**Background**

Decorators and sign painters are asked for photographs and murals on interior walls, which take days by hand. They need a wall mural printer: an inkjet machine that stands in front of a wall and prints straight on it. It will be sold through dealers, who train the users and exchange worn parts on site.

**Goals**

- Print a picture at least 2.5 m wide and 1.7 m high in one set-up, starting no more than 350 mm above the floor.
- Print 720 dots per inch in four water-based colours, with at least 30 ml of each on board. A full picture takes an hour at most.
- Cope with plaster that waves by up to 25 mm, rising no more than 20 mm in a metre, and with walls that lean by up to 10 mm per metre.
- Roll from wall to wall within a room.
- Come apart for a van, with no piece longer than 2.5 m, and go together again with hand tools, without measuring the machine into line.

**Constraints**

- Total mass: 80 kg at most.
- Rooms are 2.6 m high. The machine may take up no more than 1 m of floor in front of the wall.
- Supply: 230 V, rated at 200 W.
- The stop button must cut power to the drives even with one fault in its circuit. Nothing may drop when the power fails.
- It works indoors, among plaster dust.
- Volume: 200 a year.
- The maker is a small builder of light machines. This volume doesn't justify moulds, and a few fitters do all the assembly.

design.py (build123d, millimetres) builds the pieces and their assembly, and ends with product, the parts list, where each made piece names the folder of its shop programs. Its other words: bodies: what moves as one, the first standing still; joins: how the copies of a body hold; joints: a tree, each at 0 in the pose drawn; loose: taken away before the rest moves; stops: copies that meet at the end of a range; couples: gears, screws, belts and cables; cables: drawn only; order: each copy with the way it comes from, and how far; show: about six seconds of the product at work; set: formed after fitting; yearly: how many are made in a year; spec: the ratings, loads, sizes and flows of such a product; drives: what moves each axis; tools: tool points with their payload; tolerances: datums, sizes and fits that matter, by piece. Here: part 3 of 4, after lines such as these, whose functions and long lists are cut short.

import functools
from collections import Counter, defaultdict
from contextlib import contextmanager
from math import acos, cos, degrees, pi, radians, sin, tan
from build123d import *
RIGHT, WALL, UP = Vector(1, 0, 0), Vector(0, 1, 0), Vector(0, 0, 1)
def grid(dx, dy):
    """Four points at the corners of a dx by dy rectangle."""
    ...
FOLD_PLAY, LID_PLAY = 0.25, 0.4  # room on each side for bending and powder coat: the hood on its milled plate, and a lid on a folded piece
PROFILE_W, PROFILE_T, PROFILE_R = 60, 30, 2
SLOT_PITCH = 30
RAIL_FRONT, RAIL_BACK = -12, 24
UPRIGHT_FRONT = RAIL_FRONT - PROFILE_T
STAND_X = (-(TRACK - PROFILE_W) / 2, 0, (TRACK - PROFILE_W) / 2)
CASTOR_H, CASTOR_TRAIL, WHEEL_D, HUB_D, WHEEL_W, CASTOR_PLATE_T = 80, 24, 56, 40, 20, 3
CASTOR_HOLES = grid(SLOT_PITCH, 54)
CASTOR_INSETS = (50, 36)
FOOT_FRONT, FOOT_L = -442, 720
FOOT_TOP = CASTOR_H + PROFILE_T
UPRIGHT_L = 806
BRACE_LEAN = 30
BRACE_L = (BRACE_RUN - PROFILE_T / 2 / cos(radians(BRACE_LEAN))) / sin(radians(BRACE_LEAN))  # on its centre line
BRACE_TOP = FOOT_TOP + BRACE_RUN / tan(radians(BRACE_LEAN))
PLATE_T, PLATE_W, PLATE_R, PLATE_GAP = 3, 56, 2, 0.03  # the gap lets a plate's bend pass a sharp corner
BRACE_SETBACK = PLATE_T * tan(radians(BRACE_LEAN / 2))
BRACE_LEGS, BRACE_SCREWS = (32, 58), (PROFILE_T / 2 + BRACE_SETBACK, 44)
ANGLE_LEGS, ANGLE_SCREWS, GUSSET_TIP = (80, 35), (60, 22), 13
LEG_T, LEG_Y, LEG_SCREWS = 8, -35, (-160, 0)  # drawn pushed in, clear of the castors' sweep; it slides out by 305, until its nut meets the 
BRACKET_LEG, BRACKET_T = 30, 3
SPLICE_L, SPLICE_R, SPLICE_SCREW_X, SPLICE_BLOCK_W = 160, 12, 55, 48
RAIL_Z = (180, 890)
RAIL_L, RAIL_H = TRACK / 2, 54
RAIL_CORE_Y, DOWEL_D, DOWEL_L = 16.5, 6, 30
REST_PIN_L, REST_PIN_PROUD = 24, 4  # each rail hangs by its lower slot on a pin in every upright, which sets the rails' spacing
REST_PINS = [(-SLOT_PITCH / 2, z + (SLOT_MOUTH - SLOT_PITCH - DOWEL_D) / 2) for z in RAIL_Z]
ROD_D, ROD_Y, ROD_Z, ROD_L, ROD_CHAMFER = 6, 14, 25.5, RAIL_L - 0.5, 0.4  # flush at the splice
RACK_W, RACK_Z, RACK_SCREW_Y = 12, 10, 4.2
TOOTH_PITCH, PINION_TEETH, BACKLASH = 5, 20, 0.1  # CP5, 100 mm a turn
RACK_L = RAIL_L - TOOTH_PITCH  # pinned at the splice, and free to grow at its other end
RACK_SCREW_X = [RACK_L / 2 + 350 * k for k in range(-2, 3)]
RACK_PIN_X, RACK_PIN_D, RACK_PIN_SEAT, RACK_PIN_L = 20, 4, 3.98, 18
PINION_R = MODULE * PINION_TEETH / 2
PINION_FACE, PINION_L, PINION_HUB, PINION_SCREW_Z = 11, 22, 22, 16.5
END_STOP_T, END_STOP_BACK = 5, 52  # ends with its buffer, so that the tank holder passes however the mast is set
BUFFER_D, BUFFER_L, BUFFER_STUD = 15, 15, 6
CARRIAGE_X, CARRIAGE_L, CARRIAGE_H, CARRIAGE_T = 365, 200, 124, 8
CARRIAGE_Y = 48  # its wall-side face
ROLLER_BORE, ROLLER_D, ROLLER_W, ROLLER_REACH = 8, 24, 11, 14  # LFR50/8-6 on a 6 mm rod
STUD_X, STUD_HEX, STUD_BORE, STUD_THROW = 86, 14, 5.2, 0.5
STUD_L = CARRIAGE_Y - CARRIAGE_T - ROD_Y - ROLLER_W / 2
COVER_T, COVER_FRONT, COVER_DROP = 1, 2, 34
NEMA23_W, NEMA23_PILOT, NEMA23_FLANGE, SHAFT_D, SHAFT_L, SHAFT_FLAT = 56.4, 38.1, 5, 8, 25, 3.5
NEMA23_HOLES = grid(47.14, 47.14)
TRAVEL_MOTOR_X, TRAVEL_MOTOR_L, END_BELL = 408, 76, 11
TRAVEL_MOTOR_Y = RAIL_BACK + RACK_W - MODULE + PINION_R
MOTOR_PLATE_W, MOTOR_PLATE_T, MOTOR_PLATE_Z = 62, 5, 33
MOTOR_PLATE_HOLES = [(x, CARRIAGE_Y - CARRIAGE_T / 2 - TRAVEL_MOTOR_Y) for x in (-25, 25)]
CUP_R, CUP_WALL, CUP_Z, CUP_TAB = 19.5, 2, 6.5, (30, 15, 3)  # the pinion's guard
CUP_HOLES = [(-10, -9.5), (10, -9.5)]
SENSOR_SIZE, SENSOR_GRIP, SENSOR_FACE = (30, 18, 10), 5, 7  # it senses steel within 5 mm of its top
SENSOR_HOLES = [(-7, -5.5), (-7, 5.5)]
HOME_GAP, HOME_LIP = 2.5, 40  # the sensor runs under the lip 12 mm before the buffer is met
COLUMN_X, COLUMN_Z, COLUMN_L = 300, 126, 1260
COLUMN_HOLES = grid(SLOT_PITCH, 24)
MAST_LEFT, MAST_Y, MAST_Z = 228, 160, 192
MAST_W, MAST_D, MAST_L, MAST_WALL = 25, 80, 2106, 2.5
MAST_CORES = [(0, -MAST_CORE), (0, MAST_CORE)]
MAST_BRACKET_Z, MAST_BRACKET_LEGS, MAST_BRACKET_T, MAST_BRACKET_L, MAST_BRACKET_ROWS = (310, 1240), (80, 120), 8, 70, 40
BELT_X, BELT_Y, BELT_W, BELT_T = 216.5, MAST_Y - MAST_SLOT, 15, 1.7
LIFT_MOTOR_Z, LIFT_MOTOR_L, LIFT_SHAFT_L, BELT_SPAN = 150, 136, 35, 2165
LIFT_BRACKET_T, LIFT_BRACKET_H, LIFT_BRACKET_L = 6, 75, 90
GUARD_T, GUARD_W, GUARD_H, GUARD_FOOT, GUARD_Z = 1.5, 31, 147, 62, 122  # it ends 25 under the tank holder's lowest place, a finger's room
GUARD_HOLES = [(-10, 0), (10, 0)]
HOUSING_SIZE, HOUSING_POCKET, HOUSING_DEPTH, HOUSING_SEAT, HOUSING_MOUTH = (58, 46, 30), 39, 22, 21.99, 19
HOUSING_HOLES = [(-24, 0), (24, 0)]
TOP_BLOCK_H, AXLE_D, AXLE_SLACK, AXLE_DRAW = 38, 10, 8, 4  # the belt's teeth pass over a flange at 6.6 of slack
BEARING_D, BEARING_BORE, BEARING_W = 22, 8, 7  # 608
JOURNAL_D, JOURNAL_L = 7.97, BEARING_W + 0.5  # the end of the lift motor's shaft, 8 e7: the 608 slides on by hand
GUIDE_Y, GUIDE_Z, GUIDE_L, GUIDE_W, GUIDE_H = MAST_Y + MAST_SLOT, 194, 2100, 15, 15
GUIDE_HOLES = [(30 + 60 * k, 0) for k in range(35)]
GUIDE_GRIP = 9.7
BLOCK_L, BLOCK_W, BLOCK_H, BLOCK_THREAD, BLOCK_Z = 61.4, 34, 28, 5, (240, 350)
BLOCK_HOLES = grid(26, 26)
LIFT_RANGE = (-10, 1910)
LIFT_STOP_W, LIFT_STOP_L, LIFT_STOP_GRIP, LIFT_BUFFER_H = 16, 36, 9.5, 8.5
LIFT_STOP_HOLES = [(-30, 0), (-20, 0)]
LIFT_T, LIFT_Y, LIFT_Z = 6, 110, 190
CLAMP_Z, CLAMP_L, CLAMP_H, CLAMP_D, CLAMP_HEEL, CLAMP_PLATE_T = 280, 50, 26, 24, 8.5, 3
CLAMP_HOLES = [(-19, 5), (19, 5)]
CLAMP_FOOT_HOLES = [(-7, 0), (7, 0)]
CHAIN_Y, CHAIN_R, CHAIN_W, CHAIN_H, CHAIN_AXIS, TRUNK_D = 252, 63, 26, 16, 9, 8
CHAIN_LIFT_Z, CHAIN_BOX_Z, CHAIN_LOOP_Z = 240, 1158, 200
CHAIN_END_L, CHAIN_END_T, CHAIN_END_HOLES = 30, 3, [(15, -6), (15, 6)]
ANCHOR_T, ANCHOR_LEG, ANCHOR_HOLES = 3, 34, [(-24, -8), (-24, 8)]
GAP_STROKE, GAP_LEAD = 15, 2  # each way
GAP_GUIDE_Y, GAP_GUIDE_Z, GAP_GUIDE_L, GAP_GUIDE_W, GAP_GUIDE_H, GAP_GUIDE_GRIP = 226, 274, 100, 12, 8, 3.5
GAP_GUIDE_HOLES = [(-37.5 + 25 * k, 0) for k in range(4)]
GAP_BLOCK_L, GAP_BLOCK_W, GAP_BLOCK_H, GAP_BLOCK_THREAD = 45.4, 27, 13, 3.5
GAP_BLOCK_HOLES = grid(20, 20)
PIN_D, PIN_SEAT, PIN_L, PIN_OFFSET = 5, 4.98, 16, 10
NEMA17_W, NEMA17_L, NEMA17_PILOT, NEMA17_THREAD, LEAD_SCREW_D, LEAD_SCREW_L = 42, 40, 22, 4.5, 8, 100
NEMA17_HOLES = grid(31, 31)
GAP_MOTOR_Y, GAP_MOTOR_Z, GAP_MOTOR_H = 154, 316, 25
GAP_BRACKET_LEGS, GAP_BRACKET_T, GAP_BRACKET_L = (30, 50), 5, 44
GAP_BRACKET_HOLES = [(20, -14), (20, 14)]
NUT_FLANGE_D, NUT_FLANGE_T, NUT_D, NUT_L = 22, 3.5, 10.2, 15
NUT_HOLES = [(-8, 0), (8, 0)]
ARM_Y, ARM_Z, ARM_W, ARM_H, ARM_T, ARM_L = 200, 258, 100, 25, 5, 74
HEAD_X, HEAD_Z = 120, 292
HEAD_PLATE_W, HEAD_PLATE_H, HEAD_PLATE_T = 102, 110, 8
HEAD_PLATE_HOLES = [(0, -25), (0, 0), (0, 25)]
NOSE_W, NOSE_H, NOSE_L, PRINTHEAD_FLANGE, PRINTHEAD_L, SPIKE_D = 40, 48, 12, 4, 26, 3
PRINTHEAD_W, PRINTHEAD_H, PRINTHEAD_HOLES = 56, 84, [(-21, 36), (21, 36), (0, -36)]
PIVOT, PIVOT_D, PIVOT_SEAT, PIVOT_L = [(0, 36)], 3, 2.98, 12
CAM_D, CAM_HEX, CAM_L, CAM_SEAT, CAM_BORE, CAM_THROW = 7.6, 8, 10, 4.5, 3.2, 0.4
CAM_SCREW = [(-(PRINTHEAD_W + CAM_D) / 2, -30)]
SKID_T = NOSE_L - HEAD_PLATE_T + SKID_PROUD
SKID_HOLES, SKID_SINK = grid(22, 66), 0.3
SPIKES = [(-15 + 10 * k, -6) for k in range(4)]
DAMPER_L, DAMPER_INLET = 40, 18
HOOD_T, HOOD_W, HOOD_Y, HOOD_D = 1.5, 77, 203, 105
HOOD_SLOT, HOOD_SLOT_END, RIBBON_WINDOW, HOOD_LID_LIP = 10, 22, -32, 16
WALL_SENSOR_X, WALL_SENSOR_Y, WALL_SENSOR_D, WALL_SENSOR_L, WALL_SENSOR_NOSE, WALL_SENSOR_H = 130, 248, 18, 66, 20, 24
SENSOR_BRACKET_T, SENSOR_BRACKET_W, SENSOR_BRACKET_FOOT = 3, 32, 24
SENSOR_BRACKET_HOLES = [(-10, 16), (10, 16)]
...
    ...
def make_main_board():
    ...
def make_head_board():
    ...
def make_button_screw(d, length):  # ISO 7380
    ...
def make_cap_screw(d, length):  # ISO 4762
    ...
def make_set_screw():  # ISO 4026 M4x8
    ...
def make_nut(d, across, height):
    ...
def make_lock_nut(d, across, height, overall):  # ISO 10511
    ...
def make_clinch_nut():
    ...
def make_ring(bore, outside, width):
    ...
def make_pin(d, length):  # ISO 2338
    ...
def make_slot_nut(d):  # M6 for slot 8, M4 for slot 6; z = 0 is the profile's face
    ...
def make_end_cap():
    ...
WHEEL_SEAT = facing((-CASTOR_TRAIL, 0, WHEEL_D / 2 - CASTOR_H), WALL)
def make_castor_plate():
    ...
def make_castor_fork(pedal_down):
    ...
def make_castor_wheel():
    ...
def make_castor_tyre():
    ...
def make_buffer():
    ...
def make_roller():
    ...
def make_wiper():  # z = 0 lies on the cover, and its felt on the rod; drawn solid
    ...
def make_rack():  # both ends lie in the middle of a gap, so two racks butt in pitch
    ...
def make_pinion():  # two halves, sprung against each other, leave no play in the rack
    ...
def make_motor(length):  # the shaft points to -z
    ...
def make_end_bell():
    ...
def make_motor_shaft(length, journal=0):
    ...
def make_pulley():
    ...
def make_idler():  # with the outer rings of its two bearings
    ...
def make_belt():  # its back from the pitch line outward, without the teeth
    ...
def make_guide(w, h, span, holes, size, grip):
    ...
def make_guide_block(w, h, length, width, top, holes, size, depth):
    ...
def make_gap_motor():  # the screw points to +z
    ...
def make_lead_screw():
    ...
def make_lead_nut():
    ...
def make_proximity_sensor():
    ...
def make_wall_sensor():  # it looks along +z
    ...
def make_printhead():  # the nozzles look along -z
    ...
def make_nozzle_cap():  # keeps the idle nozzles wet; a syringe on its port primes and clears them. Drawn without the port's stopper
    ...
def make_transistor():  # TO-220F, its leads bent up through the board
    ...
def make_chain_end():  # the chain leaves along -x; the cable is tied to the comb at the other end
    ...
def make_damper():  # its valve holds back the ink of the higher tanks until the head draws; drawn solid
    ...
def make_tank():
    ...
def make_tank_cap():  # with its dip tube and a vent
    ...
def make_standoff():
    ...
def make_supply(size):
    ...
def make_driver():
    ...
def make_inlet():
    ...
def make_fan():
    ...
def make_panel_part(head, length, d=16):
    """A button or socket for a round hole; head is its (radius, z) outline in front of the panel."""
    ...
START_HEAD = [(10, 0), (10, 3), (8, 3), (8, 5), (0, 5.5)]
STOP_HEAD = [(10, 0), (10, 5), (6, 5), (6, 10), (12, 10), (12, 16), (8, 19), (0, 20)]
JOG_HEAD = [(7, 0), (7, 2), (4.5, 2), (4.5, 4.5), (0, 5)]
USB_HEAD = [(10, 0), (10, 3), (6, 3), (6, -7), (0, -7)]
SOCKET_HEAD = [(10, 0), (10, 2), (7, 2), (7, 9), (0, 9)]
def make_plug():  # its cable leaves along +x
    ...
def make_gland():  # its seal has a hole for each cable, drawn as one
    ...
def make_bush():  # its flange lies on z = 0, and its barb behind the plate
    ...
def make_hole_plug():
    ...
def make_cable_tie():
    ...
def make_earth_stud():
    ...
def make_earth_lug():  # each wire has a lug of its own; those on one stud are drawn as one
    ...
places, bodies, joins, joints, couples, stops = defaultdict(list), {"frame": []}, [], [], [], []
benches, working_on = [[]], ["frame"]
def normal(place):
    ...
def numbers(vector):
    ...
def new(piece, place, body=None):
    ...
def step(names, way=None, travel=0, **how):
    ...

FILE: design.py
def put(piece, place, way=None, travel=0, body=None, **how):
    return step([new(piece, place, body)], way, travel, **how)[0]


def fit(piece, seats, travel, height=0, body=None):
    """Copies that come down onto their seats; those that come the same way make one step."""
    ways = defaultdict(list)
    names = [new(piece, seat * Pos(0, 0, height), body) for seat in seats]
    for name, seat in zip(names, seats):
        ways[tuple(numbers(normal(seat)))].append(name)
    for way, some in ways.items():
        step(some, Vector(way), travel)
    return names


def screws(piece, seats, grip=0, body=None, deep=0):
    return fit(piece, seats, int(piece.rpartition("x")[2]) + 10 + deep, grip, body)


def slide_nuts(seats, profile, length, way=None, piece="Slot nut"):
    """Slot nuts go in from the nearer end of a profile, the deepest first."""
    way, rows = way or normal(profile), defaultdict(list)
    for seat in seats:
        depth = (seat.position - profile.position).dot(way)
        rows[round(min(depth, length - depth)), -1 if depth < length / 2 else 1].append(new(piece, facing(seat.position, normal(seat), way)))
    for (depth, end), names in sorted(rows.items(), reverse=True):
        step(names, way * end, depth + 30)


@contextmanager
def group(name, way=None, travel=0, body=None, **how):
    """What is built aside, and then put in as one."""
    benches.append([])
    working_on.append(body or working_on[-1])
    yield
    steps = benches.pop()
    working_on.pop()
    benches[-1].append({"group": name, "steps": steps})
    step([f"@{name}"], way, travel, **how)


def hinge(name, on, place):
    joints.append({"name": name, "type": "hinge", "on": on, "moves": name, "at": numbers(place.position), "axis": numbers(normal(place))})


def end_cap(place, profile):
    joins.append([fit("End cap", [place], 15)[0], profile, "press"])


def panel_part(piece, seat, t, nut="Panel nut"):
    name = fit(piece, [seat], 40)[0]
    fit(nut, [seat * Pos(0, 0, -t) * Rot(X=180)], 32)
    return name


def clinch_nuts(seats, t, sheet):
    for nut in fit("Clinch nut", [seat * Pos(0, 0, -t) * Rot(X=180) for seat in seats], 5):
        joins.append([nut, sheet, "press"])


def earth_point(seat, t, sheet):  # the lug lies on a spot that is masked from the paint
    joins.append([put("Earth stud", seat, -normal(seat), 15), sheet, "press"])
    fit("Earth lug", [seat], 15, t)
    fit("Toothed washer", [seat], 15, t + LUG_T)
    fit("Nut M4", [seat], 15, t + TOOTHED_WASHER_T + LUG_T)


RAIL_BRACKETS = {(way, z): facing((way * (RAIL_L - PROFILE_W), RAIL_FRONT, z), way * UP, -way * RIGHT) for way in (-1, 1) for z in RAIL_Z}
SPLICES = {z: facing((0, UPRIGHT_FRONT, z), -WALL, RIGHT) for z in RAIL_Z}
SPLICE_BLOCKS = {(way, z): facing((way * SPLICE_SCREW_X, RAIL_FRONT, z), -WALL, RIGHT) for way in (-1, 1) for z in RAIL_Z}
CASTOR_TURN = {"left": (0, -155), "middle": (0, -25), "right": (0, -25)}


def castor(name, place, turn, fork):
    swivel = place * Rot(Z=turn)
    wheel = [new(f"Braked castor {piece}", swivel * WHEEL_SEAT, f"{name} wheel") for piece in ("wheel", "tyre")]
    step([new("Braked castor plate", place), new(fork, swivel, f"{name} swivel"), *wheel], -UP, 20)
    screws("Screw M6x10", spread(place * Rot(Y=180), CASTOR_HOLES), CASTOR_PLATE_T)
    hinge(f"{name} swivel", "frame", swivel)
    hinge(f"{name} wheel", f"{name} swivel", swivel * WHEEL_SEAT)


def stand(side, way, x):
    lean = Vector(0, sin(radians(BRACE_LEAN)), cos(radians(BRACE_LEAN)))
    foot = facing((x, FOOT_FRONT, FOOT_TOP - PROFILE_T / 2), WALL, RIGHT)
    upright = Pos(x, RAIL_FRONT - PROFILE_T / 2, FOOT_TOP)
    brace = facing((x, FOOT_FRONT + PROFILE_T / 2 / lean.Z, FOOT_TOP), lean, lean.cross(RIGHT))
    castors = [Pos(x, y, CASTOR_H) for y in (FOOT_FRONT + CASTOR_INSETS[0], FOOT_FRONT + FOOT_L - CASTOR_INSETS[1])]
    out = (way or 1) * RIGHT  # the side of the foot that carries its leg
    leg = facing((x + out.X * (PROFILE_W + LEG_T) / 2, LEG_Y, FOOT_TOP - PROFILE_T / 2), RIGHT, WALL)
    in_leg = [facing((x + out.X * PROFILE_W / 2, LEG_Y + dy, FOOT_TOP - PROFILE_T / 2), out, WALL) for dy in LEG_SCREWS]
    angle = facing((x, UPRIGHT_FRONT, FOOT_TOP), UP, WALL)
    top_plate = facing((x, UPRIGHT_FRONT, BRACE_TOP), -WALL, -UP)
    low_plate = facing((x, FOOT_FRONT - PLATE_T - PLATE_GAP, FOOT_TOP + BRACE_SETBACK * (1 + PLATE_GAP / PLATE_T)), WALL, UP)
    on_foot, on_upright = plate_seats(angle, 90, ANGLE_SCREWS)
    above_brace, on_brace = plate_seats(top_plate, BRACE_LEAN, BRACE_SCREWS)
    in_foot, low_on_brace = ([seat * Pos(0, 0, PLATE_T + PLATE_GAP) * Rot(X=180) for seat in pair] for pair in plate_seats(low_plate, BRACE_LEAN, BRACE_SCREWS))
    for_rails = [RAIL_BRACKETS[way, z] * hole for z in RAIL_Z for hole in RAIL_BRACKET_HOLES[1]] if way else spread(list(SPLICES.values()), grid(SLOT_PITCH, SLOT_PITCH))
    with group(f"{side} stand", -WALL, 100):
        name = put("Foot", foot)
        slide_nuts(on_foot + spread([place * Rot(Y=180) for place in castors], CASTOR_HOLES) + in_leg, foot, FOOT_L)
        end_cap(foot * Pos(0, 0, FOOT_L), name)
        castor(f"{side} near castor", castors[0], CASTOR_TURN[side][0], "Locked castor fork" if side == "left" else "Braked castor fork")
        castor(f"{side} far castor", castors[1], CASTOR_TURN[side][1], "Braked castor fork")
        put("Foot angle", angle, UP, 20)
        screws("Screw M6x10", on_foot, PLATE_T)
        put("Leg", leg, out, 20)
        screws("Screw M6x16", in_leg, LEG_T)
        with group(f"{side} upright", UP, 60):
            name = put("Upright", upright)
            for pin in fit("Rest pin", [facing((x + dx, RAIL_FRONT, z), WALL) for dx, z in REST_PINS], REST_PIN_L, REST_PIN_PROUD - REST_PIN_L):
                joins.append([pin, name, "press"])
            slide_nuts(on_upright + above_brace + for_rails, upright, UPRIGHT_L)
            end_cap(upright * Pos(0, 0, UPRIGHT_L), name)
        screws("Screw M6x10", on_upright, PLATE_T)
        with group(f"{side} brace", UP - WALL, 60):
            put("Brace", brace)
            slide_nuts(on_brace + low_on_brace, brace, BRACE_L)
        put("Brace plate", top_plate, -WALL, 20)
        screws("Screw M6x10", above_brace + on_brace, PLATE_T)
        put("Brace plate", low_plate, -WALL, 20)
        screws("Screw M6x16", in_foot, PLATE_T + PLATE_GAP)
        screws("Screw M6x10", low_on_brace, PLATE_T + PLATE_GAP)


racks, rods = {}, {}

def rail_half(level, way, z):
    start = min(way, 0) * RAIL_L
    on_bracket = [RAIL_BRACKETS[way, z] * hole for hole in RAIL_BRACKET_HOLES[0]]
    on_upright = [RAIL_BRACKETS[way, z] * hole for hole in RAIL_BRACKET_HOLES[1]]
    on_block = spread(SPLICE_BLOCKS[way, z], SLOT_PAIR)
    piece = "Left rail" if way < 0 else "Right rail"
    with group(f"{level} {piece.lower()}", **(dict(way=WALL, travel=50) if way < 0 else dict(path=[[DOWEL_L / 2 + 1, 0, 0], [0, 50, 0]]))):
        name = put(piece, Pos(0, 0, z))
        for edge in (1, -1):
            rods[way, z, edge] = put("Running rod", facing((0, ROD_Y, z + edge * ROD_Z), way * RIGHT), edge * UP, 10)
            joins.append([rods[way, z, edge], name, "crimp"])
        pin = put("Rack pin", Pos(way * RACK_PIN_X, RAIL_BACK + RACK_SCREW_Y, z + RACK_Z + RACK_W - RACK_PIN_L), UP, 15)
        joins.append([pin, name, "press"])
        rack = Pos(min(way, 0) * RACK_L, RAIL_BACK, z + RACK_Z)
        racks[way, z] = put("Rack", rack, UP, 30)
        screws("Screw M4x20", spread(rack, [(x, RACK_SCREW_Y) for x in RACK_SCREW_X]), RACK_W)
        slide_nuts(on_bracket + on_block, Pos(start, 0, z), RAIL_L, RIGHT)
        if way < 0:
            for dowel in fit("Dowel", [facing((0, RAIL_CORE_Y, z + dz), RIGHT) for _, dz in SLOT_PAIR], DOWEL_L, -DOWEL_L / 2):
                joins.append([dowel, name, "press"])
    put("Rail bracket", RAIL_BRACKETS[way, z], -WALL, 40)
    screws("Screw M6x10", on_bracket + on_upright, BRACKET_T)
    put("Splice block", SPLICE_BLOCKS[way, z], -WALL, 40)


def frame():
    for side, way, x in zip(("left", "middle", "right"), (-1, 0, 1), STAND_X):
        stand(side, way, x)
    for level, z in zip(("lower", "upper"), RAIL_Z):
        rail_half(level, -1, z)
        rail_half(level, 1, z)
        put("Splice plate", SPLICES[z], -WALL, 20)
        screws("Screw M6x10", spread(SPLICES[z], grid(SLOT_PITCH, SLOT_PITCH)), PLATE_T)
        screws("Screw M6x40", spread(SPLICES[z], grid(2 * SPLICE_SCREW_X, SLOT_PITCH)), PLATE_T)


def proximity_sensor(seat):
    fit("Proximity sensor", [seat], 20)
    screws("Cap screw M3x10", spread(seat, SENSOR_HOLES), SENSOR_GRIP)


def cover(piece, way, z):
    wipers = [Pos(0, 0, z) * seat for seat in WIPERS[way]]
    with group(f"{piece.lower()} at {z}", way * UP, 35, "tower"):
        put(piece, Pos(0, 0, z) * COVERS[way])
        fit("Rod wiper", wipers, 10)
        screws("Screw M4x8", [seat * Rot(X=180) for seat in wipers], COVER_T)
    screws("Screw M4x8", [Pos(0, 0, z) * seat for seat in COVER_SCREWS if seat.position.Z * way > 0], COVER_T, "tower")


carriage_plates = {}


def carriage(level, z):
    here = Pos(0, 0, z)
    with group(f"{level} carriage", -WALL, 20):
        carriage_plates[z] = put("Carriage plate", here * CARRIAGE)
        for edge, stud, throw in ((1, "Roller stud", 0), (-1, "Eccentric stud", STUD_THROW)):
            for end, seat in zip(("left", "right"), STUDS[edge]):
                name, roller = f"{level} {'top' if edge > 0 else 'bottom'} {end} roller", here * seat * Pos(throw, 0, STUD_L)
                put(stud, here * seat * Pos(throw, 0, 0), -WALL, 20)
                tyre = step([new("Roller inner ring", roller), new("Roller", roller, name)], -WALL, 20)[1]
                fit("Washer M6", [here * seat], 10, STUD_L + ROLLER_W)
                screws("Thread lock screw M5x40", [here * seat], STUD_L + ROLLER_W + 1.6)
                hinge(name, "tower", roller)
                couples.append({"follows": name, "drive": "travel", "between": [tyre, rods[1, z, edge]], "friction": True})
        put("Motor plate", here * MOTOR_PLATE, UP, 30)
        screws("Countersunk screw M4x12", spread(here * MOTOR_PLATE, MOTOR_PLATE_HOLES), MOTOR_PLATE_T)
        proximity_sensor(here * HOME_SENSOR)
        fit("Pinion guard", [here * PINION_GUARD], 20)
        screws("Cap screw M3x10", spread(here * PINION_GUARD, CUP_HOLES), CUP_TAB[2])
        cover("Top cover", 1, z)
    screws("Screw M6x16", spread(here * COLUMN_SEAT, COLUMN_HOLES), CARRIAGE_T)


def travel_motor(level, z):
    seat = Pos(0, 0, z + MOTOR_PLATE_T) * MOTOR_PLATE
    turned_by = seat * Rot(Z=-90 + degrees(-TRAVEL_MOTOR_X % TOOTH_PITCH / PINION_R))  # a tooth stands in a gap of the rack
    pinion, rotor = turned_by * Pos(0, 0, RACK_Z + (RACK_W - PINION_FACE) / 2 - MOTOR_PLATE_Z - MOTOR_PLATE_T), f"{level} pinion"
    with group(f"{level} travel motor", UP, 60, "tower"):
        step([new("Travel motor", seat), new("Travel motor end bell", seat * Pos(0, 0, TRAVEL_MOTOR_L - END_BELL)), new("Travel motor shaft", turned_by, rotor)])
        name = put("Pinion", pinion, -UP, 25, rotor)
        screws("Thread lock set screw M4x8", [pinion * facing((SHAFT_FLAT + 8, 0, PINION_SCREW_Z), RIGHT)], body=rotor)
    screws("Cap screw M4x10", spread(seat, NEMA23_HOLES), NEMA23_FLANGE, "tower", TRAVEL_MOTOR_L)
    hinge(rotor, "tower", seat)
    couples.append({"follows": rotor, "drive": "travel", "ratio": -360 / (TOOTH_PITCH * PINION_TEETH), "between": [name, racks[1, z]]})


MAST_BRACKET_SEATS = [[Pos(0, 0, z) * seat for z in MAST_BRACKET_Z for seat in seats] for seats in (BRACKET_ON_COLUMN, BRACKET_ON_MAST)]
PULLEY = LIFT_MOTOR * Pos(0, 0, BELT_X - MAST_LEFT - LIFT_BRACKET_T)
IDLER = AXLE * Pos(0, 0, MAST_LEFT - BELT_X)


def mast():
    put("Mast", MAST)
    slide_nuts(MAST_BRACKET_SEATS[1], MAST, MAST_L)
    slide_nuts(spread(GUIDE, GUIDE_HOLES), MAST, MAST_L, piece="Slot nut M4")
    fit("Lift guide rail", [GUIDE], 20)
    screws("Cap screw M4x16", spread(GUIDE, GUIDE_HOLES), GUIDE_GRIP)
    for seat in reversed(BLOCKS):
        put("Lift guide block", seat, -UP, 220, "lift")
    for seat, end in zip(LIFT_STOPS, LIFT_RANGE):
        fit("Lift stop", [seat], 20)
        screws("Cap screw M4x16", spread(seat, LIFT_STOP_HOLES), LIFT_STOP_GRIP)
        stops.append({"joint": "lift", "at": end, "between": ["Belt clamp-1", *fit("Buffer", [seat * facing((0, 0, LIFT_BUFFER_H), RIGHT)], 12)]})
    put("Lift motor bracket", LIFT_BRACKET, -UP, 20)
    screws("Screw M6x16", spread(MAST_FOOT, MAST_CORES), LIFT_BRACKET_T)
    step([new("Lift motor", LIFT_MOTOR), new("Lift motor shaft", LIFT_MOTOR, "lift pulley")], RIGHT, 35)
    screws("Cap screw M4x10", spread(LIFT_MOTOR, NEMA23_HOLES), NEMA23_FLANGE)
    put("Pulley", PULLEY, -RIGHT, 25, "lift pulley")
    screws("Thread lock set screw M4x8", [PULLEY * facing(way * (r + 8), way) for way, r in ((RIGHT, SHAFT_FLAT), (WALL, SHAFT_D / 2))], body="lift pulley")
    put("Top block", TOP_BLOCK, UP, 20)
    screws("Screw M6x50", spread(TOP_BLOCK, MAST_CORES), TOP_BLOCK_H)
    fit("Idler axle", [AXLE], 40)
    screws("Cap screw M4x30", [TOP_BLOCK * Pos(0, BELT_Y - MAST_Y, 0)], TOP_BLOCK_H)
    fit("Washer M8", [AXLE * Rot(X=180)], 15, MAST_W)
    fit("Lock nut M8", [AXLE * Rot(X=180)], 15, MAST_W + 1.6)
    step([new("Idler inner ring", IDLER * Pos(0, 0, -BEARING_W)), new("Idler", IDLER, "idler")], -RIGHT, 25)
    fit("Washer M6", [IDLER], 10, BEARING_W)
    screws("Thread lock screw M5x10", [IDLER], BEARING_W + 1.6)
    put("Belt", facing(PULLEY.position, RIGHT, UP), in_place="threaded")  # slipped over pulley and idler while the axle is slack
    with group("pulley housing", -RIGHT, 35):  # its bearing is pressed in on the bench; it slides onto the shaft, finds its place there, and is tightened before the belt
        housing, bearing = put("Pulley housing", HOUSING), HOUSING * Pos(0, 0, HOUSING_DEPTH)
        inner, outer = step([new("Bearing inner ring", bearing, "lift pulley"), new("Bearing outer ring", bearing)], RIGHT, 35)
        joins.append([outer, housing, "press"])
    joins.append([inner, "Lift motor shaft-1", "glue"])  # anaerobic retaining compound of medium strength, which keeps the ring from creeping and lets go under a puller
    screws("Cap screw M4x35", spread(HOUSING, HOUSING_HOLES), HOUSING_SIZE[2])
    hinge("lift pulley", "tower", PULLEY)
    hinge("idler", "tower", IDLER)


def chain_end(seat):
    fit("Drag chain end", [seat], 15)
    screws("Cap screw M3x8", spread(seat, CHAIN_END_HOLES), CHAIN_END_T)


def print_unit():
    working_on.append("lift")
    with group("lift plate", -RIGHT, 40):
        put("Lift plate", LIFT)
        put("Belt clamp", CLAMP, RIGHT, 20)
        screws("Countersunk screw M4x12", spread(CLAMP_FOOT, CLAMP_FOOT_HOLES), LIFT_T)
        for seat in LIMIT_SENSORS:
            proximity_sensor(seat)
        panel_part("Circular socket", LIFT_SOCKET, LIFT_T)
        joins.append([fit("Cable bush", [LIMIT_WAY * Pos(0, 0, -LIFT_T) * Rot(X=180)], 15)[0], "Lift plate-1", "snap"])
    screws("Countersunk screw M4x10", spread(BLOCKS, BLOCK_HOLES), BLOCK_H + LIFT_T)
    fit("Clamp plate", [CLAMP], 20, BELT_T)
    screws("Cap screw M4x10", spread(CLAMP, CLAMP_HOLES), BELT_T + CLAMP_PLATE_T)
    chain_end(MOVING_END)
    fit("Circular plug", [LIFT_SOCKET], 15)
    fit("Gap guide rail", [GAP_GUIDE], 20)
    screws("Cap screw M3x8", spread(GAP_GUIDE, GAP_GUIDE_HOLES), GAP_GUIDE_GRIP)
    put("Gap guide block", GAP_GUIDE, WALL, 85, "head")
    for pin, end in zip(fit("Stop pin", GAP_PINS, 20), (-GAP_STROKE, GAP_STROKE)):
        joins.append([pin, "Lift plate-1", "press"])
        stops.append({"joint": "gap", "at": end, "between": ["Gap guide block-1", pin]})
    proximity_sensor(GAP_SENSOR)
    with group("gap motor", -RIGHT, 60):
        put("Gap motor bracket", GAP_BRACKET)
        step([new("Gap motor", GAP_MOTOR), new("Lead screw", GAP_MOTOR, "lead screw")], -WALL, LEAD_SCREW_L + 10)
        screws("Cap screw M3x8", spread(GAP_MOTOR, NEMA17_HOLES), GAP_BRACKET_T)
    screws("Cap screw M4x10", spread(GAP_BRACKET, GAP_BRACKET_HOLES), GAP_BRACKET_T, deep=40)
    hinge("lead screw", "lift", GAP_MOTOR)
    fit("Standoff", spread(HEAD_BOARD, HEAD_BOARD_HOLES), 10)
    for kind, seat in OUTPUTS.items():
        joins.append([fit(f"{kind} output transistor", [seat], 15)[0], "Head board-1", "solder"])
        screws("Cap screw M3x8", [seat], OUTPUT_TAB)
    fit("Head board", [HEAD_BOARD], 20, STANDOFF_L)
    screws("Screw M3x6", spread(HEAD_BOARD, HEAD_BOARD_HOLES), STANDOFF_L + BOARD_T)
    put("Tank holder", HOLDER, -WALL, 20)
    screws("Countersunk screw M3x12", HOLDER_SCREWS, HOLDER_BACK, deep=HOLDER_D)
    for ink, seat in zip(INKS, reversed(spread(HOLDER, TANK_SEATS, HOLDER_WALL))):
        joins.append([fit("Ink tank", [seat], HOLDER_H + 5)[0], "Tank holder-1", "rests"])
        fit(f"{ink} tank cap", [seat], TANK_H, TANK_H)
    working_on[-1] = "head"
    with group("head arm", WALL, 110):
        put("Head arm", ARM)
        screws("Screw M4x6", [GAP_TARGET])
        fit("Lead nut", [LEAD_NUT], 20)
        screws("Cap screw M3x8", spread(LEAD_NUT, NUT_HOLES), NUT_FLANGE_T)
    screws("Cap screw M3x8", spread(GAP_GUIDE, GAP_BLOCK_HOLES), GAP_BLOCK_H + ARM_T)
    with group("head", WALL, 90):
        plate = put("Head plate", HEAD_PLATE)
        joins.append([fit("Pivot pin", spread(PRINTHEAD, PIVOT), 15, -HEAD_PLATE_T)[0], plate, "press"])
        fit("Nozzle guard", [SKID], 10)
        screws("Countersunk screw M3x10", spread(SKID, SKID_HOLES), SKID_T - SKID_SINK)
        fit("Printhead", [PRINTHEAD], 20)
        put("Skew cam", spread(PRINTHEAD, CAM_SCREW, CAM_L)[0] * Rot(X=180) * Pos(0, -CAM_THROW), -WALL, 15)
        screws("Cap screw M3x16", spread(PRINTHEAD, CAM_SCREW), CAM_L)
        screws("Cap screw M3x10", spread(PRINTHEAD, PRINTHEAD_HOLES), PRINTHEAD_FLANGE)
        for damper in fit("Damper", spread(PRINTHEAD, SPIKES, PRINTHEAD_L), 15):
            joins.append([damper, "Printhead-1", "press"])  # by its rubber seal, which isn't drawn
    screws("Countersunk screw M4x12", spread(ARM_FRONT, HEAD_PLATE_HOLES), HEAD_PLATE_T)
    with group("hood", -RIGHT, 100):
        clinch_nuts(spread(SENSOR_BRACKETS, SENSOR_BRACKET_HOLES) + HOOD_LID_SCREWS, HOOD_T, put("Hood", HOOD))
    screws("Thread lock screw M3x6", HOOD_SCREWS, FOLD_PLAY + HOOD_T)
    for seat in SENSOR_BRACKETS:
        fit("Sensor bracket", [seat], 20)
        screws("Screw M3x6", spread(seat, SENSOR_BRACKET_HOLES), SENSOR_BRACKET_T)
        put("Wall sensor", seat * SENSOR_EYE, WALL, 60)
        fit("Sensor nut", [seat * SENSOR_EYE * Pos(0, 0, SENSOR_BRACKET_T), seat * SENSOR_EYE * Rot(X=180)], 50)
    put("Hood lid", HOOD_LID, -RIGHT, 90)  # once tubes and ribbon are on
    screws("Thread lock screw M3x6", HOOD_LID_SCREWS, LID_PLAY + HOOD_T)
    put("Nozzle cap", NOZZLES, WALL, 15, "cap")
    working_on.pop()
    put("Pulley guard", GUARD, -WALL, 60)
    screws("Screw M3x6", spread(GUARD_SEAT, GUARD_HOLES), GUARD_T)


def control_box():
    screws("Thread lock screw M6x10", BOX_SCREWS, BOX_T)
    with group("control box", path=[[0, 0, KEYHOLE_DROP], [0, 200, 0]]):
        box = put("Control box", BOX)
        clinch_nuts(BOX_NUTS, BOX_T, box)
        for seat in (EARTH_STUD, BOND_STUD):
            earth_point(seat, BOX_T, box)
        fit("Standoff", spread(MAIN_BOARD, MAIN_BOARD_HOLES), BOX_TOP_W + 10)
        fit("Main board", [MAIN_BOARD], BOX_TOP_W, STANDOFF_L)
        screws("Screw M3x6", spread(MAIN_BOARD, MAIN_BOARD_HOLES), STANDOFF_L + BOARD_T, deep=BOX_TOP_W)
        for seat in FLOOR_GLANDS:
            panel_part("Cable gland", seat, BOX_T, "Gland nut")
        joins.append([fit("Mains inlet", [INLET], 40)[0], box, "snap"])
        for piece, z in (("Start button", START_Z), ("Stop button", STOP_Z), ("USB socket", USB_Z)):
            panel_part(piece, PANEL[z], BOX_T)
        for z in JOG_Z:
            panel_part("Jog button", PANEL[z], BOX_T, "Jog button nut")
        panel_part("Circular socket", BOX_SOCKET, BOX_T)
        fit("Chain anchor", [ANCHOR], 15)
        screws("Screw M3x6", spread(ANCHOR, ANCHOR_HOLES), ANCHOR_T)
        chain_end(FIXED_END)
        fit("Circular plug", [BOX_SOCKET], 15)
        for piece, seat, size in (("Power supply", SUPPLY, SUPPLY_SIZE), ("Head supply", HEAD_SUPPLY, HEAD_SUPPLY_SIZE), ("Lift driver", DRIVERS[0], DRIVER_SIZE),
                                  ("Travel driver", DRIVERS[1], DRIVER_SIZE), ("Travel driver", DRIVERS[2], DRIVER_SIZE)):
            fit(piece, [seat], BOX_TOP_W)
            screws("Screw M3x6", spread(seat, ear_holes(size)), EAR_T, deep=BOX_TOP_W)
    for plug in fit("Hole plug", BOX_ACCESS, 5):
        joins.append([plug, box, "snap"])
    with group("lower lid", RIGHT, 20):
        earth_point(LOWER_LID_STUD, LID_T, put("Lower lid", LOWER_LID))
    screws("Thread lock screw M3x6", LOWER_LID_SCREWS, LID_PLAY + LID_T)
    with group("upper lid", RIGHT, 40):
        earth_point(UPPER_LID_STUD, LID_T, put("Upper lid", UPPER_LID))
        panel_part("Cable gland", LID_GLAND, LID_T, "Gland nut")
        put("Fan", FAN * Pos(0, 0, -LID_T), -RIGHT, 30)
        screws("Screw M4x25", spread(FAN, FAN_HOLES))
        fit("Lock nut M4", spread(FAN * Rot(X=180), FAN_HOLES), 12, LID_T + FAN_T)
    screws("Screw M3x6", UPPER_LID_SCREWS, LID_T)


def tower():
    column = Pos(COLUMN_X, CARRIAGE_Y + PROFILE_T / 2, COLUMN_Z)
    with group("tower", RIGHT, RAIL_L, "tower"):
        name = put("Column", column)
        slide_nuts(spread([Pos(0, 0, z) * COLUMN_SEAT for z in RAIL_Z], COLUMN_HOLES) + MAST_BRACKET_SEATS[0] + BOX_SCREWS, column, COLUMN_L)
        end_cap(column * Rot(X=180), name)
        end_cap(column * Pos(0, 0, COLUMN_L), name)
        for level, z in zip(("lower", "upper"), RAIL_Z):
            carriage(level, z)
        for z in MAST_BRACKET_Z:
            put("Mast bracket", Pos(0, 0, z) * MAST_BRACKET, WALL, 20)
        screws("Screw M6x16", MAST_BRACKET_SEATS[0], MAST_BRACKET_T)
        with group("mast", -RIGHT, 150):
            mast()
            print_unit()
        fit("Washer M6", MAST_BRACKET_SEATS[1], 10, MAST_BRACKET_T)
        screws("Screw M6x16", MAST_BRACKET_SEATS[1], MAST_BRACKET_T + 1.6)
        control_box()


TRAVEL_RANGE = [way * (RAIL_L - BUFFER_L - CARRIAGE_L / 2) - CARRIAGE_X for way in (-1, 1)]


def end_stop(level, way, z):
    seat = facing((way * RAIL_L, 0, z), way * RIGHT, WALL)
    piece, place = ("End stop", seat) if way < 0 else ("Home stop", seat * Pos(0, 0, END_STOP_T) * Rot(X=180))
    with group(f"{level} {piece.lower()}", way * RIGHT, HOME_LIP):
        put(piece, place)
        buffer = fit("Buffer", spread(seat * Rot(X=180), [END_BUFFER]), 12)[0]
    screws("Screw M6x16", spread(seat, END_STOP_HOLES), END_STOP_T)
    stops.append({"joint": "travel", "at": TRAVEL_RANGE[way > 0], "between": [carriage_plates[z], buffer]})


frame()
tower()
for level, z in zip(("lower", "upper"), RAIL_Z):
    cover("Bottom cover", -1, z)  # once the eccentric studs are set on the rail
    end_stop(level, -1, z)
    end_stop(level, 1, z)
    travel_motor(level, z)


# ---------------------------------------------------------------- wiring
# Rails
#   230 V, 1.5 A at most   mains inlet (switch, fuse, boot) by a sheathed lead to both supplies' covered terminals; earth to the box's stud, and from there
#                          to both supplies; a second stud bonds both lids
#   24 V, 8.3 A            power supply to the main board (fuse 7.5 A): logic, sensors, fan, stop relays
#   24 V motor rail, 6 A   through two force-guided relays in series and a soft start: drivers and gap driver. Each relay drops when its own contact of the
#                          stop button opens, and the start button works only once both have dropped
#   42 V, 0.8 A            head supply to the main board (fuse 1 A), and through the drag chain to the head board's piezo amplifier (3.5 A in a pulse)
#   5 V and 3.3 V, 0.5 A   made on each board from 24 V
# Loads and inputs
#   travel motors, 2.8 A   one travel driver each (4.2 A), by a cable through a gland; each has step lines of its own, and is homed on its own switch
#   lift motor, 4 A        lift driver (6 A), by a power and an encoder cable; the driver passes the encoder on to the main board, which times the drops
#   lift brake, 0.3 A      MOSFET on the main board, fed through the stop button, so that it closes on a stop or a power cut
#   gap motor, 1 A         A4988 (2 A) on the head board
#   printhead              amplifier and data lines of the head board, by the ribbon of 16 cores, which has its returns
#   home switches          main board, one from each carriage; the lift's limit switches, the gap's home switch and both wall sensors: head board
#   stop, start, jog, fan  main board, a lead each; USB from the panel socket to the controller module, which holds a whole swath
# A cable of several cores, the ribbon and the drag chain are each drawn as one round cable


def run(body, radius, *corners):
    """Points and directions along straight stretches, joined by bends of that radius."""
    corners = [Vector(corner) for corner in corners]
    ways = [(b - a).normalized() for a, b in zip(corners, corners[1:])]
    points = [(corners[0], ways[0])]
    for corner, before, after in zip(corners[1:], ways, ways[1:]):
        setback = radius * tan(radians(before.get_angle(after)) / 2)
        points += [(corner - before * setback, before), (corner + after * setback, after)]
    points.append((corners[-1], ways[-1]))
    return [[body, numbers(point), numbers(way)] for point, way in points]


def cable(d, colour, *stretches, bend=3.4):
    """Each stretch is a body and the corners that lie on it, with bends of so many diameters; between two stretches the cable hangs free."""
    cables.append({"d": d, "finish": f"{colour} rubber", "through": [point for body, *corners in stretches for point in run(body, bend * d, *corners)]})


def spot(seat, x=0, y=0, z=0):
    return (seat * Pos(x, y, z)).position


def main_plug(name, lane):
    """The last two corners of a cable that comes down onto the main board from its lane."""
    return [spot(MAIN_BOARD, *MAIN_PLUGS[name], z) for z in (lane, STANDOFF_L + BOARD_T)]


def head_plug(name, lane):
    return [spot(HEAD_BOARD, *HEAD_PLUGS[name], z) for z in (lane, STANDOFF_L + BOARD_T)]


def terminal(driver, along, lane):
    return [spot(driver, along, DRIVER_SIZE[1] / 2 - 8, z) for z in (lane, DRIVER_SIZE[2])]


def through(gland, x, y, outside=45, inside=22):
    return [spot(gland, x, y, outside), spot(gland, x, y, -inside)]


def supply_terminal(seat, size, way, across, beyond):
    """Comes in along the supply, to its mains (way -1) or output terminals."""
    return [spot(seat, way * (size[0] / 2 - 2.5 + z), across - way * 6, 9) for z in (beyond, 0)]

def lug_end(seat, t):
    return spot(seat, LUG_L, 0, t + LUG_H)


def mains_wiring():
    lug, bond, lower, upper = lug_end(EARTH_STUD, BOX_T), lug_end(BOND_STUD, BOX_T), lug_end(LOWER_LID_STUD, LID_T), lug_end(UPPER_LID_STUD, LID_T)
    boot, fork = spot(INLET, -INLET_SIZE[0] / 2, -10, 10 - INLET_L), Vector(302, 90, 450)
    cable(6, "black", ("tower", boot, boot - RIGHT * 34, (fork.X, fork.Y, 940), fork))
    for colour, across, drop in (("brown", 8, 26), ("blue", 0, 20)):
        first = supply_terminal(SUPPLY, SUPPLY_SIZE, -1, across, drop)
        cable(2.2, colour, ("tower", fork, (fork.X, fork.Y, first[0].Z), *first))
        cable(2.2, colour, ("tower", *reversed(first), (first[0].X + 12, 170, first[0].Z), *supply_terminal(HEAD_SUPPLY, HEAD_SUPPLY_SIZE, -1, across, 16)))
    cable(2.2, "#8fb82a", ("tower", fork, fork - UP * 36, lug - UP * 20, lug))
    cable(2.2, "#8fb82a", ("tower", lug, lug - UP * 14, *supply_terminal(SUPPLY, SUPPLY_SIZE, -1, -8, 14)))
    cable(2.2, "#8fb82a", ("tower", lug, lug - UP * 11, lug + Vector(6, -23, -11), *supply_terminal(HEAD_SUPPLY, HEAD_SUPPLY_SIZE, -1, -8, 16)))
    cable(2.2, "#8fb82a", ("tower", bond, bond - UP * 12, (300, 218, 925), (314, 216, 995), lower + UP * 97, lower))
    cable(2.2, "#8fb82a", ("tower", bond, bond - UP * 17, (300, 224, 920), (312, 224, 870), (332, 224, 870), (332, 224, 972), upper - UP * 20, upper))


def box_wiring():
    for name, d, seat, size, across in (("24 V", 5, SUPPLY, SUPPLY_SIZE, 5), ("42 V", 4, HEAD_SUPPLY, HEAD_SUPPLY_SIZE, -12)):
        cable(d, "red", ("tower", *(spot(seat, size[0] / 2 - 8, across, z) for z in (16, 50)), *main_plug(name, 50)))
    for name, driver in zip(("lift", "lower", "upper"), DRIVERS):
        for plug, colour in ((f"{name} power", "red"), (f"{name} steps", "grey")):
            cable(4, colour, ("tower", *reversed(terminal(driver, -MAIN_PLUGS[plug][1], 50)), *main_plug(plug, 50)))
    for name, z, length in (("start", START_Z, 28), ("jog up", JOG_Z[0], 22), ("jog down", JOG_Z[1], 22), ("stop", STOP_Z, 28)):
        cable(3, "grey", ("tower", spot(PANEL[z], z=-length), spot(PANEL[z], z=-length - 15), *main_plug(name, 36)))
    usb = spot(MAIN_BOARD, *MAIN_PLUGS["USB"], STANDOFF_L + BOARD_T + 5.5)
    cable(3.5, "black", ("tower", spot(PANEL[USB_Z], z=-24), spot(PANEL[USB_Z], z=-37), spot(PANEL[USB_Z], -26, 0, -37), usb + Vector(65, 0, -70), usb + Vector(65, 0, 38), usb + UP * 38, usb))
    cable(2.5, "black", ("tower", spot(FAN, 28, -10, -LID_T - FAN_T), spot(FAN, 28, -10, -40), *main_plug("fan", 37.5)))
    cable(6, "grey", ("tower", spot(BOX_SOCKET, z=-16), spot(BOX_SOCKET, z=-44), *main_plug("head", 48.5)))


def motor_wiring():
    left, right = FLOOR_GLANDS
    top = lambda along, across: [spot(LIFT_MOTOR, across, NEMA23_W / 2 + z, along) for z in (0, 40)]
    cable(5, "black", ("tower", *top(50, -12), *through(left, 0, -2.6), (314, 146, 440), *terminal(DRIVERS[0], -9.5, 54.5)))
    cable(4, "black", ("tower", *top(90, 0), *through(left, -1.8, 2.3), (296, 122, 430), (314, 194, 500), *terminal(DRIVERS[0], 38.5, 54.5)))
    cable(3, "black", ("tower", *top(120, 12), *through(left, 2.6, 2), (324, 138, 430), (322, 157.5, 760), *main_plug("brake", 62.5)))
    exit_z = MOTOR_PLATE_Z + MOTOR_PLATE_T + TRAVEL_MOTOR_L - END_BELL / 2
    lower, upper = (Vector(TRAVEL_MOTOR_X, TRAVEL_MOTOR_Y, z + exit_z) for z in RAIL_Z)
    cable(6, "black", ("tower", lower + WALL * NEMA23_W / 2, (lower.X, 100, lower.Z), (lower.X, 100, 212), *through(right, 0, -2, BOX_Z - 212), (336, 146, 440), *terminal(DRIVERS[1], -9.5, 76.5)))
    loop = [upper + Vector(offset) for offset in ((NEMA23_W / 2, 0, 0), (56, 0, 0), (116, 14, -37), (170, 36, -92), (124, 74, -130))]
    cable(6.5, "black", ("tower", *loop, *through(LID_GLAND, 1.8, 0, 86, 34), (316.5, 127, 988), *terminal(DRIVERS[2], -28.5, 57)))
    tie = facing(loop[2] + (loop[3] - loop[2]) * 0.2, loop[3] - loop[2])
    cable(SLEEVE_D, "black", ("tower", loop[0] + RIGHT * 4, *loop[1:3], spot(tie, z=4)))
    put("Cable tie", tie, body="tower", in_place="tied")
    lower_way = [(422, 122, RAIL_Z[0] + 18), *through(right, 0, 3, 157), (336, 128, 440), (336, 128, 600), (330, 193.5, 700)]
    upper_way = [(467, 76, 918), (520, 70, 953), (534, 84, 915), (505, 122, 885), *through(LID_GLAND, -3.3, 0, 46, 84)]
    for z, name, way, lane in zip(RAIL_Z, ("lower home", "upper home"), (lower_way, upper_way), (70, 45)):
        start = spot(Pos(0, 0, z) * HOME_SENSOR, -SENSOR_SIZE[0] / 2, 0, SENSOR_SIZE[2] / 2)
        cable(3, "black", ("tower", start, start - RIGHT * 13, (start.X - 13, 85, start.Z), *way, *main_plug(name, lane)))


def head_wiring():
    outlet, inlet = (spot(socket, PLUG_DROP, 0, PLUG_REACH) for socket in (BOX_SOCKET, LIFT_SOCKET))
    fixed, moving = (spot(end, z=CHAIN_AXIS) for end in (FIXED_END, MOVING_END))
    up, down, left, right = (numbers(way) for way in (UP, -UP, -RIGHT, RIGHT))
    # The loop rolls at half the lift's speed, and ends its way just under the anchor; it is drawn fixed to the lift
    loop = [(fixed.X, CHAIN_LOOP_Z, down), (fixed.X - CHAIN_R, CHAIN_LOOP_Z - CHAIN_R, left), (moving.X, CHAIN_LOOP_Z, up), (moving.X, moving.Z, up)]
    chain = [["tower", numbers(fixed), down], *(["lift", [x, CHAIN_Y, z], way] for x, z, way in loop)]
    r = (fixed.X - outlet.X) / 2
    arch = [["tower", [x, CHAIN_Y, z], way] for x, z, way in ((outlet.X, outlet.Z, up), (outlet.X + r, outlet.Z + r, right), (fixed.X, outlet.Z, down))]
    tail = [["lift", numbers(point), up] for point in (moving + UP * CHAIN_END_L, inlet)]
    cables.append({"d": CHAIN_H, "finish": "black plastic", "through": chain})
    cables.append({"d": TRUNK_D, "finish": "black rubber", "through": arch + chain + tail})  # a chain cable of 10 cores, for bends of 7.5 diameters
    corridor = [(178, GAP_MOTOR_Y + 17, z) for z in (LIFT_SOCKET.position.Z, 285)]  # between the lead screw and its motor's bracket
    cable(5, "grey", ("lift", spot(LIFT_SOCKET, z=-16), spot(LIFT_SOCKET, z=-37), *corridor, (158, 175, 255), *head_plug("tower", 36)))
    cable(3, "black", ("lift", spot(GAP_MOTOR, -NEMA17_W / 2, 0, -28), *head_plug("gap motor", GAP_MOTOR_H)))
    for name, way, sensor, lane in zip(("lower limit", "upper limit"), (-1, 1), LIMIT_SENSORS, (28, 32)):
        start = spot(sensor, -12, -way * SENSOR_SIZE[1] / 2, 5)
        cable(3, "black", ("lift", start, (start.X, LIMIT_WAY.position.Y, start.Z), *(spot(LIMIT_WAY, way * 1.6, 0, z) for z in (7, -LIFT_T - lane)), *head_plug(name, lane)))
    start = spot(GAP_SENSOR, 13, SENSOR_SIZE[1] / 2, 8)
    cable(3, "black", ("lift", start, start - WALL * 11, *head_plug("gap home", 28)))
    bights = [(-8, -8, 60)], [(-44, 10, -1), (-44, 5, -20), (-20, 1, -20)]  # the lower lead hangs in a loop, which takes up the gap's stroke
    for name, seat, lane, bight in zip(("upper wall", "lower wall"), SENSOR_BRACKETS, (47, 21), bights):
        tail, plug = spot(seat * SENSOR_EYE, z=WALL_SENSOR_NOSE - WALL_SENSOR_L), head_plug(name, lane)
        cable(3.5, "black", ("head", tail, tail - WALL * 4), ("lift", *(plug[0] + Vector(corner) for corner in bight), *plug), bend=4.5)
    socket, mouth = spot(PRINTHEAD, 0, -25, PRINTHEAD_L + 5), spot(HEAD_BOARD, *HEAD_PLUGS["ribbon"], STANDOFF_L + BOARD_T + 0.4)
    cable(0.4, "white", ("head", socket, socket - WALL * 20, (HEAD_X, HOOD_Y + 20, HEAD_Z + RIBBON_WINDOW), (HEAD_X, HOOD_Y - 5, HEAD_Z + RIBBON_WINDOW)), ("lift", mouth - UP * 16 - RIGHT * 20, mouth - UP * 16, mouth))
    # The ink tubes, 3 x 2, are listed with the cables
    for (x, y), tank, rise in zip(SPIKES, spread(HOLDER, TANK_SEATS, HOLDER_WALL + TANK_H + TANK_CAP_H + 4), (14, 18, 22, 26)):
        damper, cap = spot(PRINTHEAD, x, y + DAMPER_INLET, PRINTHEAD_L + DAMPER_L + 6), tank.position
        cable(3, "#6a3a34", ("head", damper, (damper.X, HOOD_Y - 4, damper.Z)), ("lift", cap + Vector(-24, 26, rise), cap + UP * rise, cap))


cables = []
mains_wiring()
box_wiring()
motor_wiring()
head_wiring()

BUTTON_SCREWS = [(3, 6), (4, 6), (4, 8), (4, 20), (4, 25), (6, 10), (6, 16), (6, 40), (6, 50)]
LOCKED_SCREWS = [(3, 6), (5, 10), (5, 40), (6, 10)]
CAP_SCREWS = [(3, 8), (3, 10), (3, 16), (4, 10), (4, 16), (4, 30), (4, 35)]
SUNK_SCREWS = [(3, 10), (3, 12), (4, 10), (4, 12)]


def copies(piece, part):
    return [place * part for place in places[piece]]


if __name__ == "__main__":
    assembly = Compound(children=[
        *copies("Foot", make_foot()),  # Foot
        *copies("Upright", make_upright()),  # Upright
        *copies("Brace", make_brace()),  # Brace
        *copies("Brace plate", make_brace_plate()),  # Brace plate
        *copies("Foot angle", make_foot_angle()),  # Foot angle
        *copies("Leg", make_leg()),  # Leg
        *copies("Rail bracket", make_rail_bracket()),  # Rail bracket
        *copies("Splice plate", make_splice_plate()),  # Splice plate
        *copies("Splice block", make_splice_block()),  # Splice block
        *copies("Left rail", make_left_rail()),  # Left rail
        *copies("Right rail", make_right_rail()),  # Right rail
        *copies("Running rod", make_running_rod()),  # Running rod
        *copies("End stop", make_end_stop()),  # End stop
        *copies("Home stop", make_home_stop()),  # Home stop
        *copies("Column", make_column()),  # Column
        *copies("Carriage plate", make_carriage_plate()),  # Carriage plate
        *copies("Motor plate", make_motor_plate()),  # Motor plate
        *copies("Pinion guard", make_pinion_guard()),  # Pinion guard
        *copies("Top cover", make_top_cover()),  # Top cover
        *copies("Bottom cover", make_bottom_cover()),  # Bottom cover
        *copies("Roller stud", make_roller_stud()),  # Roller stud
        *copies("Eccentric stud", make_eccentric_stud()),  # Eccentric stud
        *copies("Mast bracket", make_mast_bracket()),  # Mast bracket
        *copies("Mast", make_mast()),  # Mast
        *copies("Lift motor bracket", make_lift_motor_bracket()),  # Lift motor bracket
        *copies("Pulley guard", make_pulley_guard()),  # Pulley guard
        *copies("Pulley housing", make_pulley_housing()),  # Pulley housing
        *copies("Top block", make_top_block()),  # Top block
        *copies("Idler axle", make_idler_axle()),  # Idler axle
        *copies("Lift stop", make_lift_stop()),  # Lift stop
        *copies("Control box", make_control_box()),  # Control box
        *copies("Lower lid", make_lower_lid()),  # Lower lid
        *copies("Upper lid", make_upper_lid()),  # Upper lid
        *copies("Chain anchor", make_chain_anchor()),  # Chain anchor
        *copies("Lift plate", make_lift_plate()),  # Lift plate
        *copies("Belt clamp", make_belt_clamp()),  # Belt clamp
        *copies("Clamp plate", make_clamp_plate()),  # Clamp plate
        *copies("Gap motor bracket", make_gap_motor_bracket()),  # Gap motor bracket
        *copies("Head arm", make_head_arm()),  # Head arm
        *copies("Head plate", make_head_plate()),  # Head plate
        *copies("Skew cam", make_skew_cam()),  # Skew cam
        *copies("Nozzle guard", make_nozzle_guard()),  # Nozzle guard
        *copies("Hood", make_hood()),  # Hood
        *copies("Hood lid", make_hood_lid()),  # Hood lid
        *copies("Sensor bracket", make_sensor_bracket()),  # Sensor bracket
        *copies("Tank holder", make_tank_holder()),  # Tank holder
        *copies("Main board", make_main_board()),  # Main board
        *copies("Head board", make_head_board()),  # Head board
        *copies("End cap", make_end_cap()),  # End cap
        *copies("Buffer", make_buffer()),  # Buffer
        *copies("Braked castor plate", make_castor_plate()),  # Braked castor plate
        *copies("Braked castor fork", make_castor_fork(0)),  # Braked castor fork
        *copies("Locked castor fork", make_castor_fork(30)),  # Locked castor fork
        *copies("Braked castor wheel", make_castor_wheel()),  # Braked castor wheel
        *copies("Braked castor tyre", make_castor_tyre()),  # Braked castor tyre
        *copies("Roller inner ring", make_ring(ROLLER_BORE, 12.5, ROLLER_W)),  # Roller inner ring
        *copies("Roller", make_roller()),  # Roller
        *copies("Rod wiper", make_wiper()),  # Rod wiper
        *copies("Travel motor", make_motor(TRAVEL_MOTOR_L - END_BELL)),  # Travel motor
        *copies("Travel motor end bell", make_end_bell()),  # Travel motor end bell
        *copies("Travel motor shaft", make_motor_shaft(SHAFT_L)),  # Travel motor shaft
        *copies("Lift motor", make_motor(LIFT_MOTOR_L)),  # Lift motor
        *copies("Lift motor shaft", make_motor_shaft(LIFT_SHAFT_L, JOURNAL_L)),  # Lift motor shaft
        *copies("Pulley", make_pulley()),  # Pulley
        *copies("Idler", make_idler()),  # Idler
        *copies("Idler inner ring", make_ring(BEARING_BORE, 12.5, 2 * BEARING_W)),  # Idler inner ring
        *copies("Belt", make_belt()),  # Belt
        *copies("Drag chain end", make_chain_end()),  # Drag chain end
        *copies("Bearing inner ring", make_ring(BEARING_BORE, 12.5, BEARING_W)),  # Bearing inner ring
        *copies("Bearing outer ring", make_ring(12.6, BEARING_D, BEARING_W)),  # Bearing outer ring
        *copies("Lift guide rail", make_guide(GUIDE_W, GUIDE_H, (0, GUIDE_L), GUIDE_HOLES, 4, GUIDE_GRIP)),  # Lift guide rail
        *copies("Lift guide block", make_guide_block(GUIDE_W, GUIDE_H, BLOCK_L, BLOCK_W, BLOCK_H, BLOCK_HOLES, 4, BLOCK_THREAD)),  # Lift guide block
        *copies("Gap guide rail", make_guide(GAP_GUIDE_W, GAP_GUIDE_H, (-GAP_GUIDE_L / 2, GAP_GUIDE_L / 2), GAP_GUIDE_HOLES, 3, GAP_GUIDE_GRIP)),  # Gap guide rail
        *copies("Gap guide block", make_guide_block(GAP_GUIDE_W, GAP_GUIDE_H, GAP_BLOCK_L, GAP_BLOCK_W, GAP_BLOCK_H, GAP_BLOCK_HOLES, 3, GAP_BLOCK_THREAD)),  # Gap guide block
        *copies("Gap motor", make_gap_motor()),  # Gap motor
        *copies("Lead screw", make_lead_screw()),  # Lead screw
        *copies("Lead nut", make_lead_nut()),  # Lead nut
        *copies("Proximity sensor", make_proximity_sensor()),  # Proximity sensor
        *copies("Wall sensor", make_wall_sensor()),  # Wall sensor
        *copies("Printhead", make_printhead()),  # Printhead
        *copies("Nozzle cap", make_nozzle_cap()),  # Nozzle cap
        *copies("NPN output transistor", make_transistor()),  # NPN output transistor
        *copies("PNP output transistor", make_transistor()),  # PNP output transistor
        *copies("Damper", make_damper()),  # Damper
        *copies("Ink tank", make_tank()),  # Ink tank
        *copies("Black tank cap", make_tank_cap()),  # Black tank cap
        *copies("Cyan tank cap", make_tank_cap()),  # Cyan tank cap
        *copies("Magenta tank cap", make_tank_cap()),  # Magenta tank cap
        *copies("Yellow tank cap", make_tank_cap()),  # Yellow tank cap
        *copies("Power supply", make_supply(SUPPLY_SIZE)),  # Power supply
        *copies("Head supply", make_supply(HEAD_SUPPLY_SIZE)),  # Head supply
        *copies("Travel driver", make_driver()),  # Travel driver
        *copies("Lift driver", make_driver()),  # Lift driver
        *copies("Mains inlet", make_inlet()),  # Mains inlet
        *copies("Fan", make_fan()),  # Fan
        *copies("Start button", make_panel_part(START_HEAD, 28)),  # Start button
        *copies("Stop button", make_panel_part(STOP_HEAD, 28)),  # Stop button
        *copies("USB socket", make_panel_part(USB_HEAD, 24)),  # USB socket
        *copies("Jog button", make_panel_part(JOG_HEAD, 22, 12)),  # Jog button
        *copies("Jog button nut", make_nut(12, 14, 2.5)),  # Jog button nut
        *copies("Rack", make_rack()),  # Rack
        *copies("Pinion", make_pinion()),  # Pinion
        *copies("Circular socket", make_panel_part(SOCKET_HEAD, 16)),  # Circular socket
        *copies("Circular plug", make_plug()),  # Circular plug
        *copies("Clinch nut", make_clinch_nut()),  # Clinch nut
        *copies("Toothed washer", make_ring(4.3, 8, TOOTHED_WASHER_T)),  # Toothed washer
        *copies("Cable bush", make_bush()),  # Cable bush
        *copies("Hole plug", make_hole_plug()),  # Hole plug
        *copies("Cable tie", make_cable_tie()),  # Cable tie
        *copies("Cable gland", make_gland()),  # Cable gland
        *copies("Earth stud", make_earth_stud()),  # Earth stud
        *copies("Earth lug", make_earth_lug()),  # Earth lug
        *copies("Standoff", make_standoff()),  # Standoff
        *copies("Slot nut", make_slot_nut(6)),  # Slot nut
        *copies("Slot nut M4", make_slot_nut(4)),  # Slot nut M4
        *copies("Gland nut", make_nut(16, 20, 5)),  # Gland nut
        *copies("Panel nut", make_nut(16, 19, 3)),  # Panel nut
        *copies("Sensor nut", make_nut(18, 24, 4)),  # Sensor nut
        *copies("Nut M4", make_nut(4, 7, 3.2)),  # Nut M4
        *copies("Lock nut M4", make_lock_nut(4, 7, 3.2, 5)),  # Lock nut M4
        *copies("Lock nut M8", make_lock_nut(8, 13, 6.8, 9.2)),  # Lock nut M8
        *copies("Washer M6", make_ring(6.4, 12, 1.6)),  # Washer M6
        *copies("Washer M8", make_ring(8.4, 16, 1.6)),  # Washer M8
        *copies("Dowel", make_pin(DOWEL_D, DOWEL_L)),  # Dowel
        *copies("Rest pin", make_pin(DOWEL_D, REST_PIN_L)),  # Rest pin
        *copies("Rack pin", make_pin(RACK_PIN_D, RACK_PIN_L)),  # Rack pin
        *copies("Pivot pin", make_pin(PIVOT_D, PIVOT_L)),  # Pivot pin
        *copies("Stop pin", make_pin(PIN_D, PIN_L)),  # Stop pin
        *copies("Thread lock set screw M4x8", make_set_screw()),  # Thread lock set screw M4x8
        *copies("Screw M3x6", make_button_screw(3, 6)),  # Screw M3x6
        *copies("Screw M4x6", make_button_screw(4, 6)),  # Screw M4x6
        *copies("Screw M4x8", make_button_screw(4, 8)),  # Screw M4x8
        *copies("Screw M4x20", make_button_screw(4, 20)),  # Screw M4x20
        *copies("Screw M4x25", make_button_screw(4, 25)),  # Screw M4x25
        *copies("Screw M6x10", make_button_screw(6, 10)),  # Screw M6x10
        *copies("Screw M6x16", make_button_screw(6, 16)),  # Screw M6x16
        *copies("Screw M6x40", make_button_screw(6, 40)),  # Screw M6x40
        *copies("Screw M6x50", make_button_screw(6, 50)),  # Screw M6x50
        *copies("Thread lock screw M3x6", make_button_screw(3, 6)),  # Thread lock screw M3x6
        *copies("Thread lock screw M5x10", make_button_screw(5, 10)),  # Thread lock screw M5x10
        *copies("Thread lock screw M5x40", make_button_screw(5, 40)),  # Thread lock screw M5x40
        *copies("Thread lock screw M6x10", make_button_screw(6, 10)),  # Thread lock screw M6x10
        *copies("Cap screw M3x8", make_cap_screw(3, 8)),  # Cap screw M3x8
        *copies("Cap screw M3x10", make_cap_screw(3, 10)),  # Cap screw M3x10
        *copies("Cap screw M3x16", make_cap_screw(3, 16)),  # Cap screw M3x16
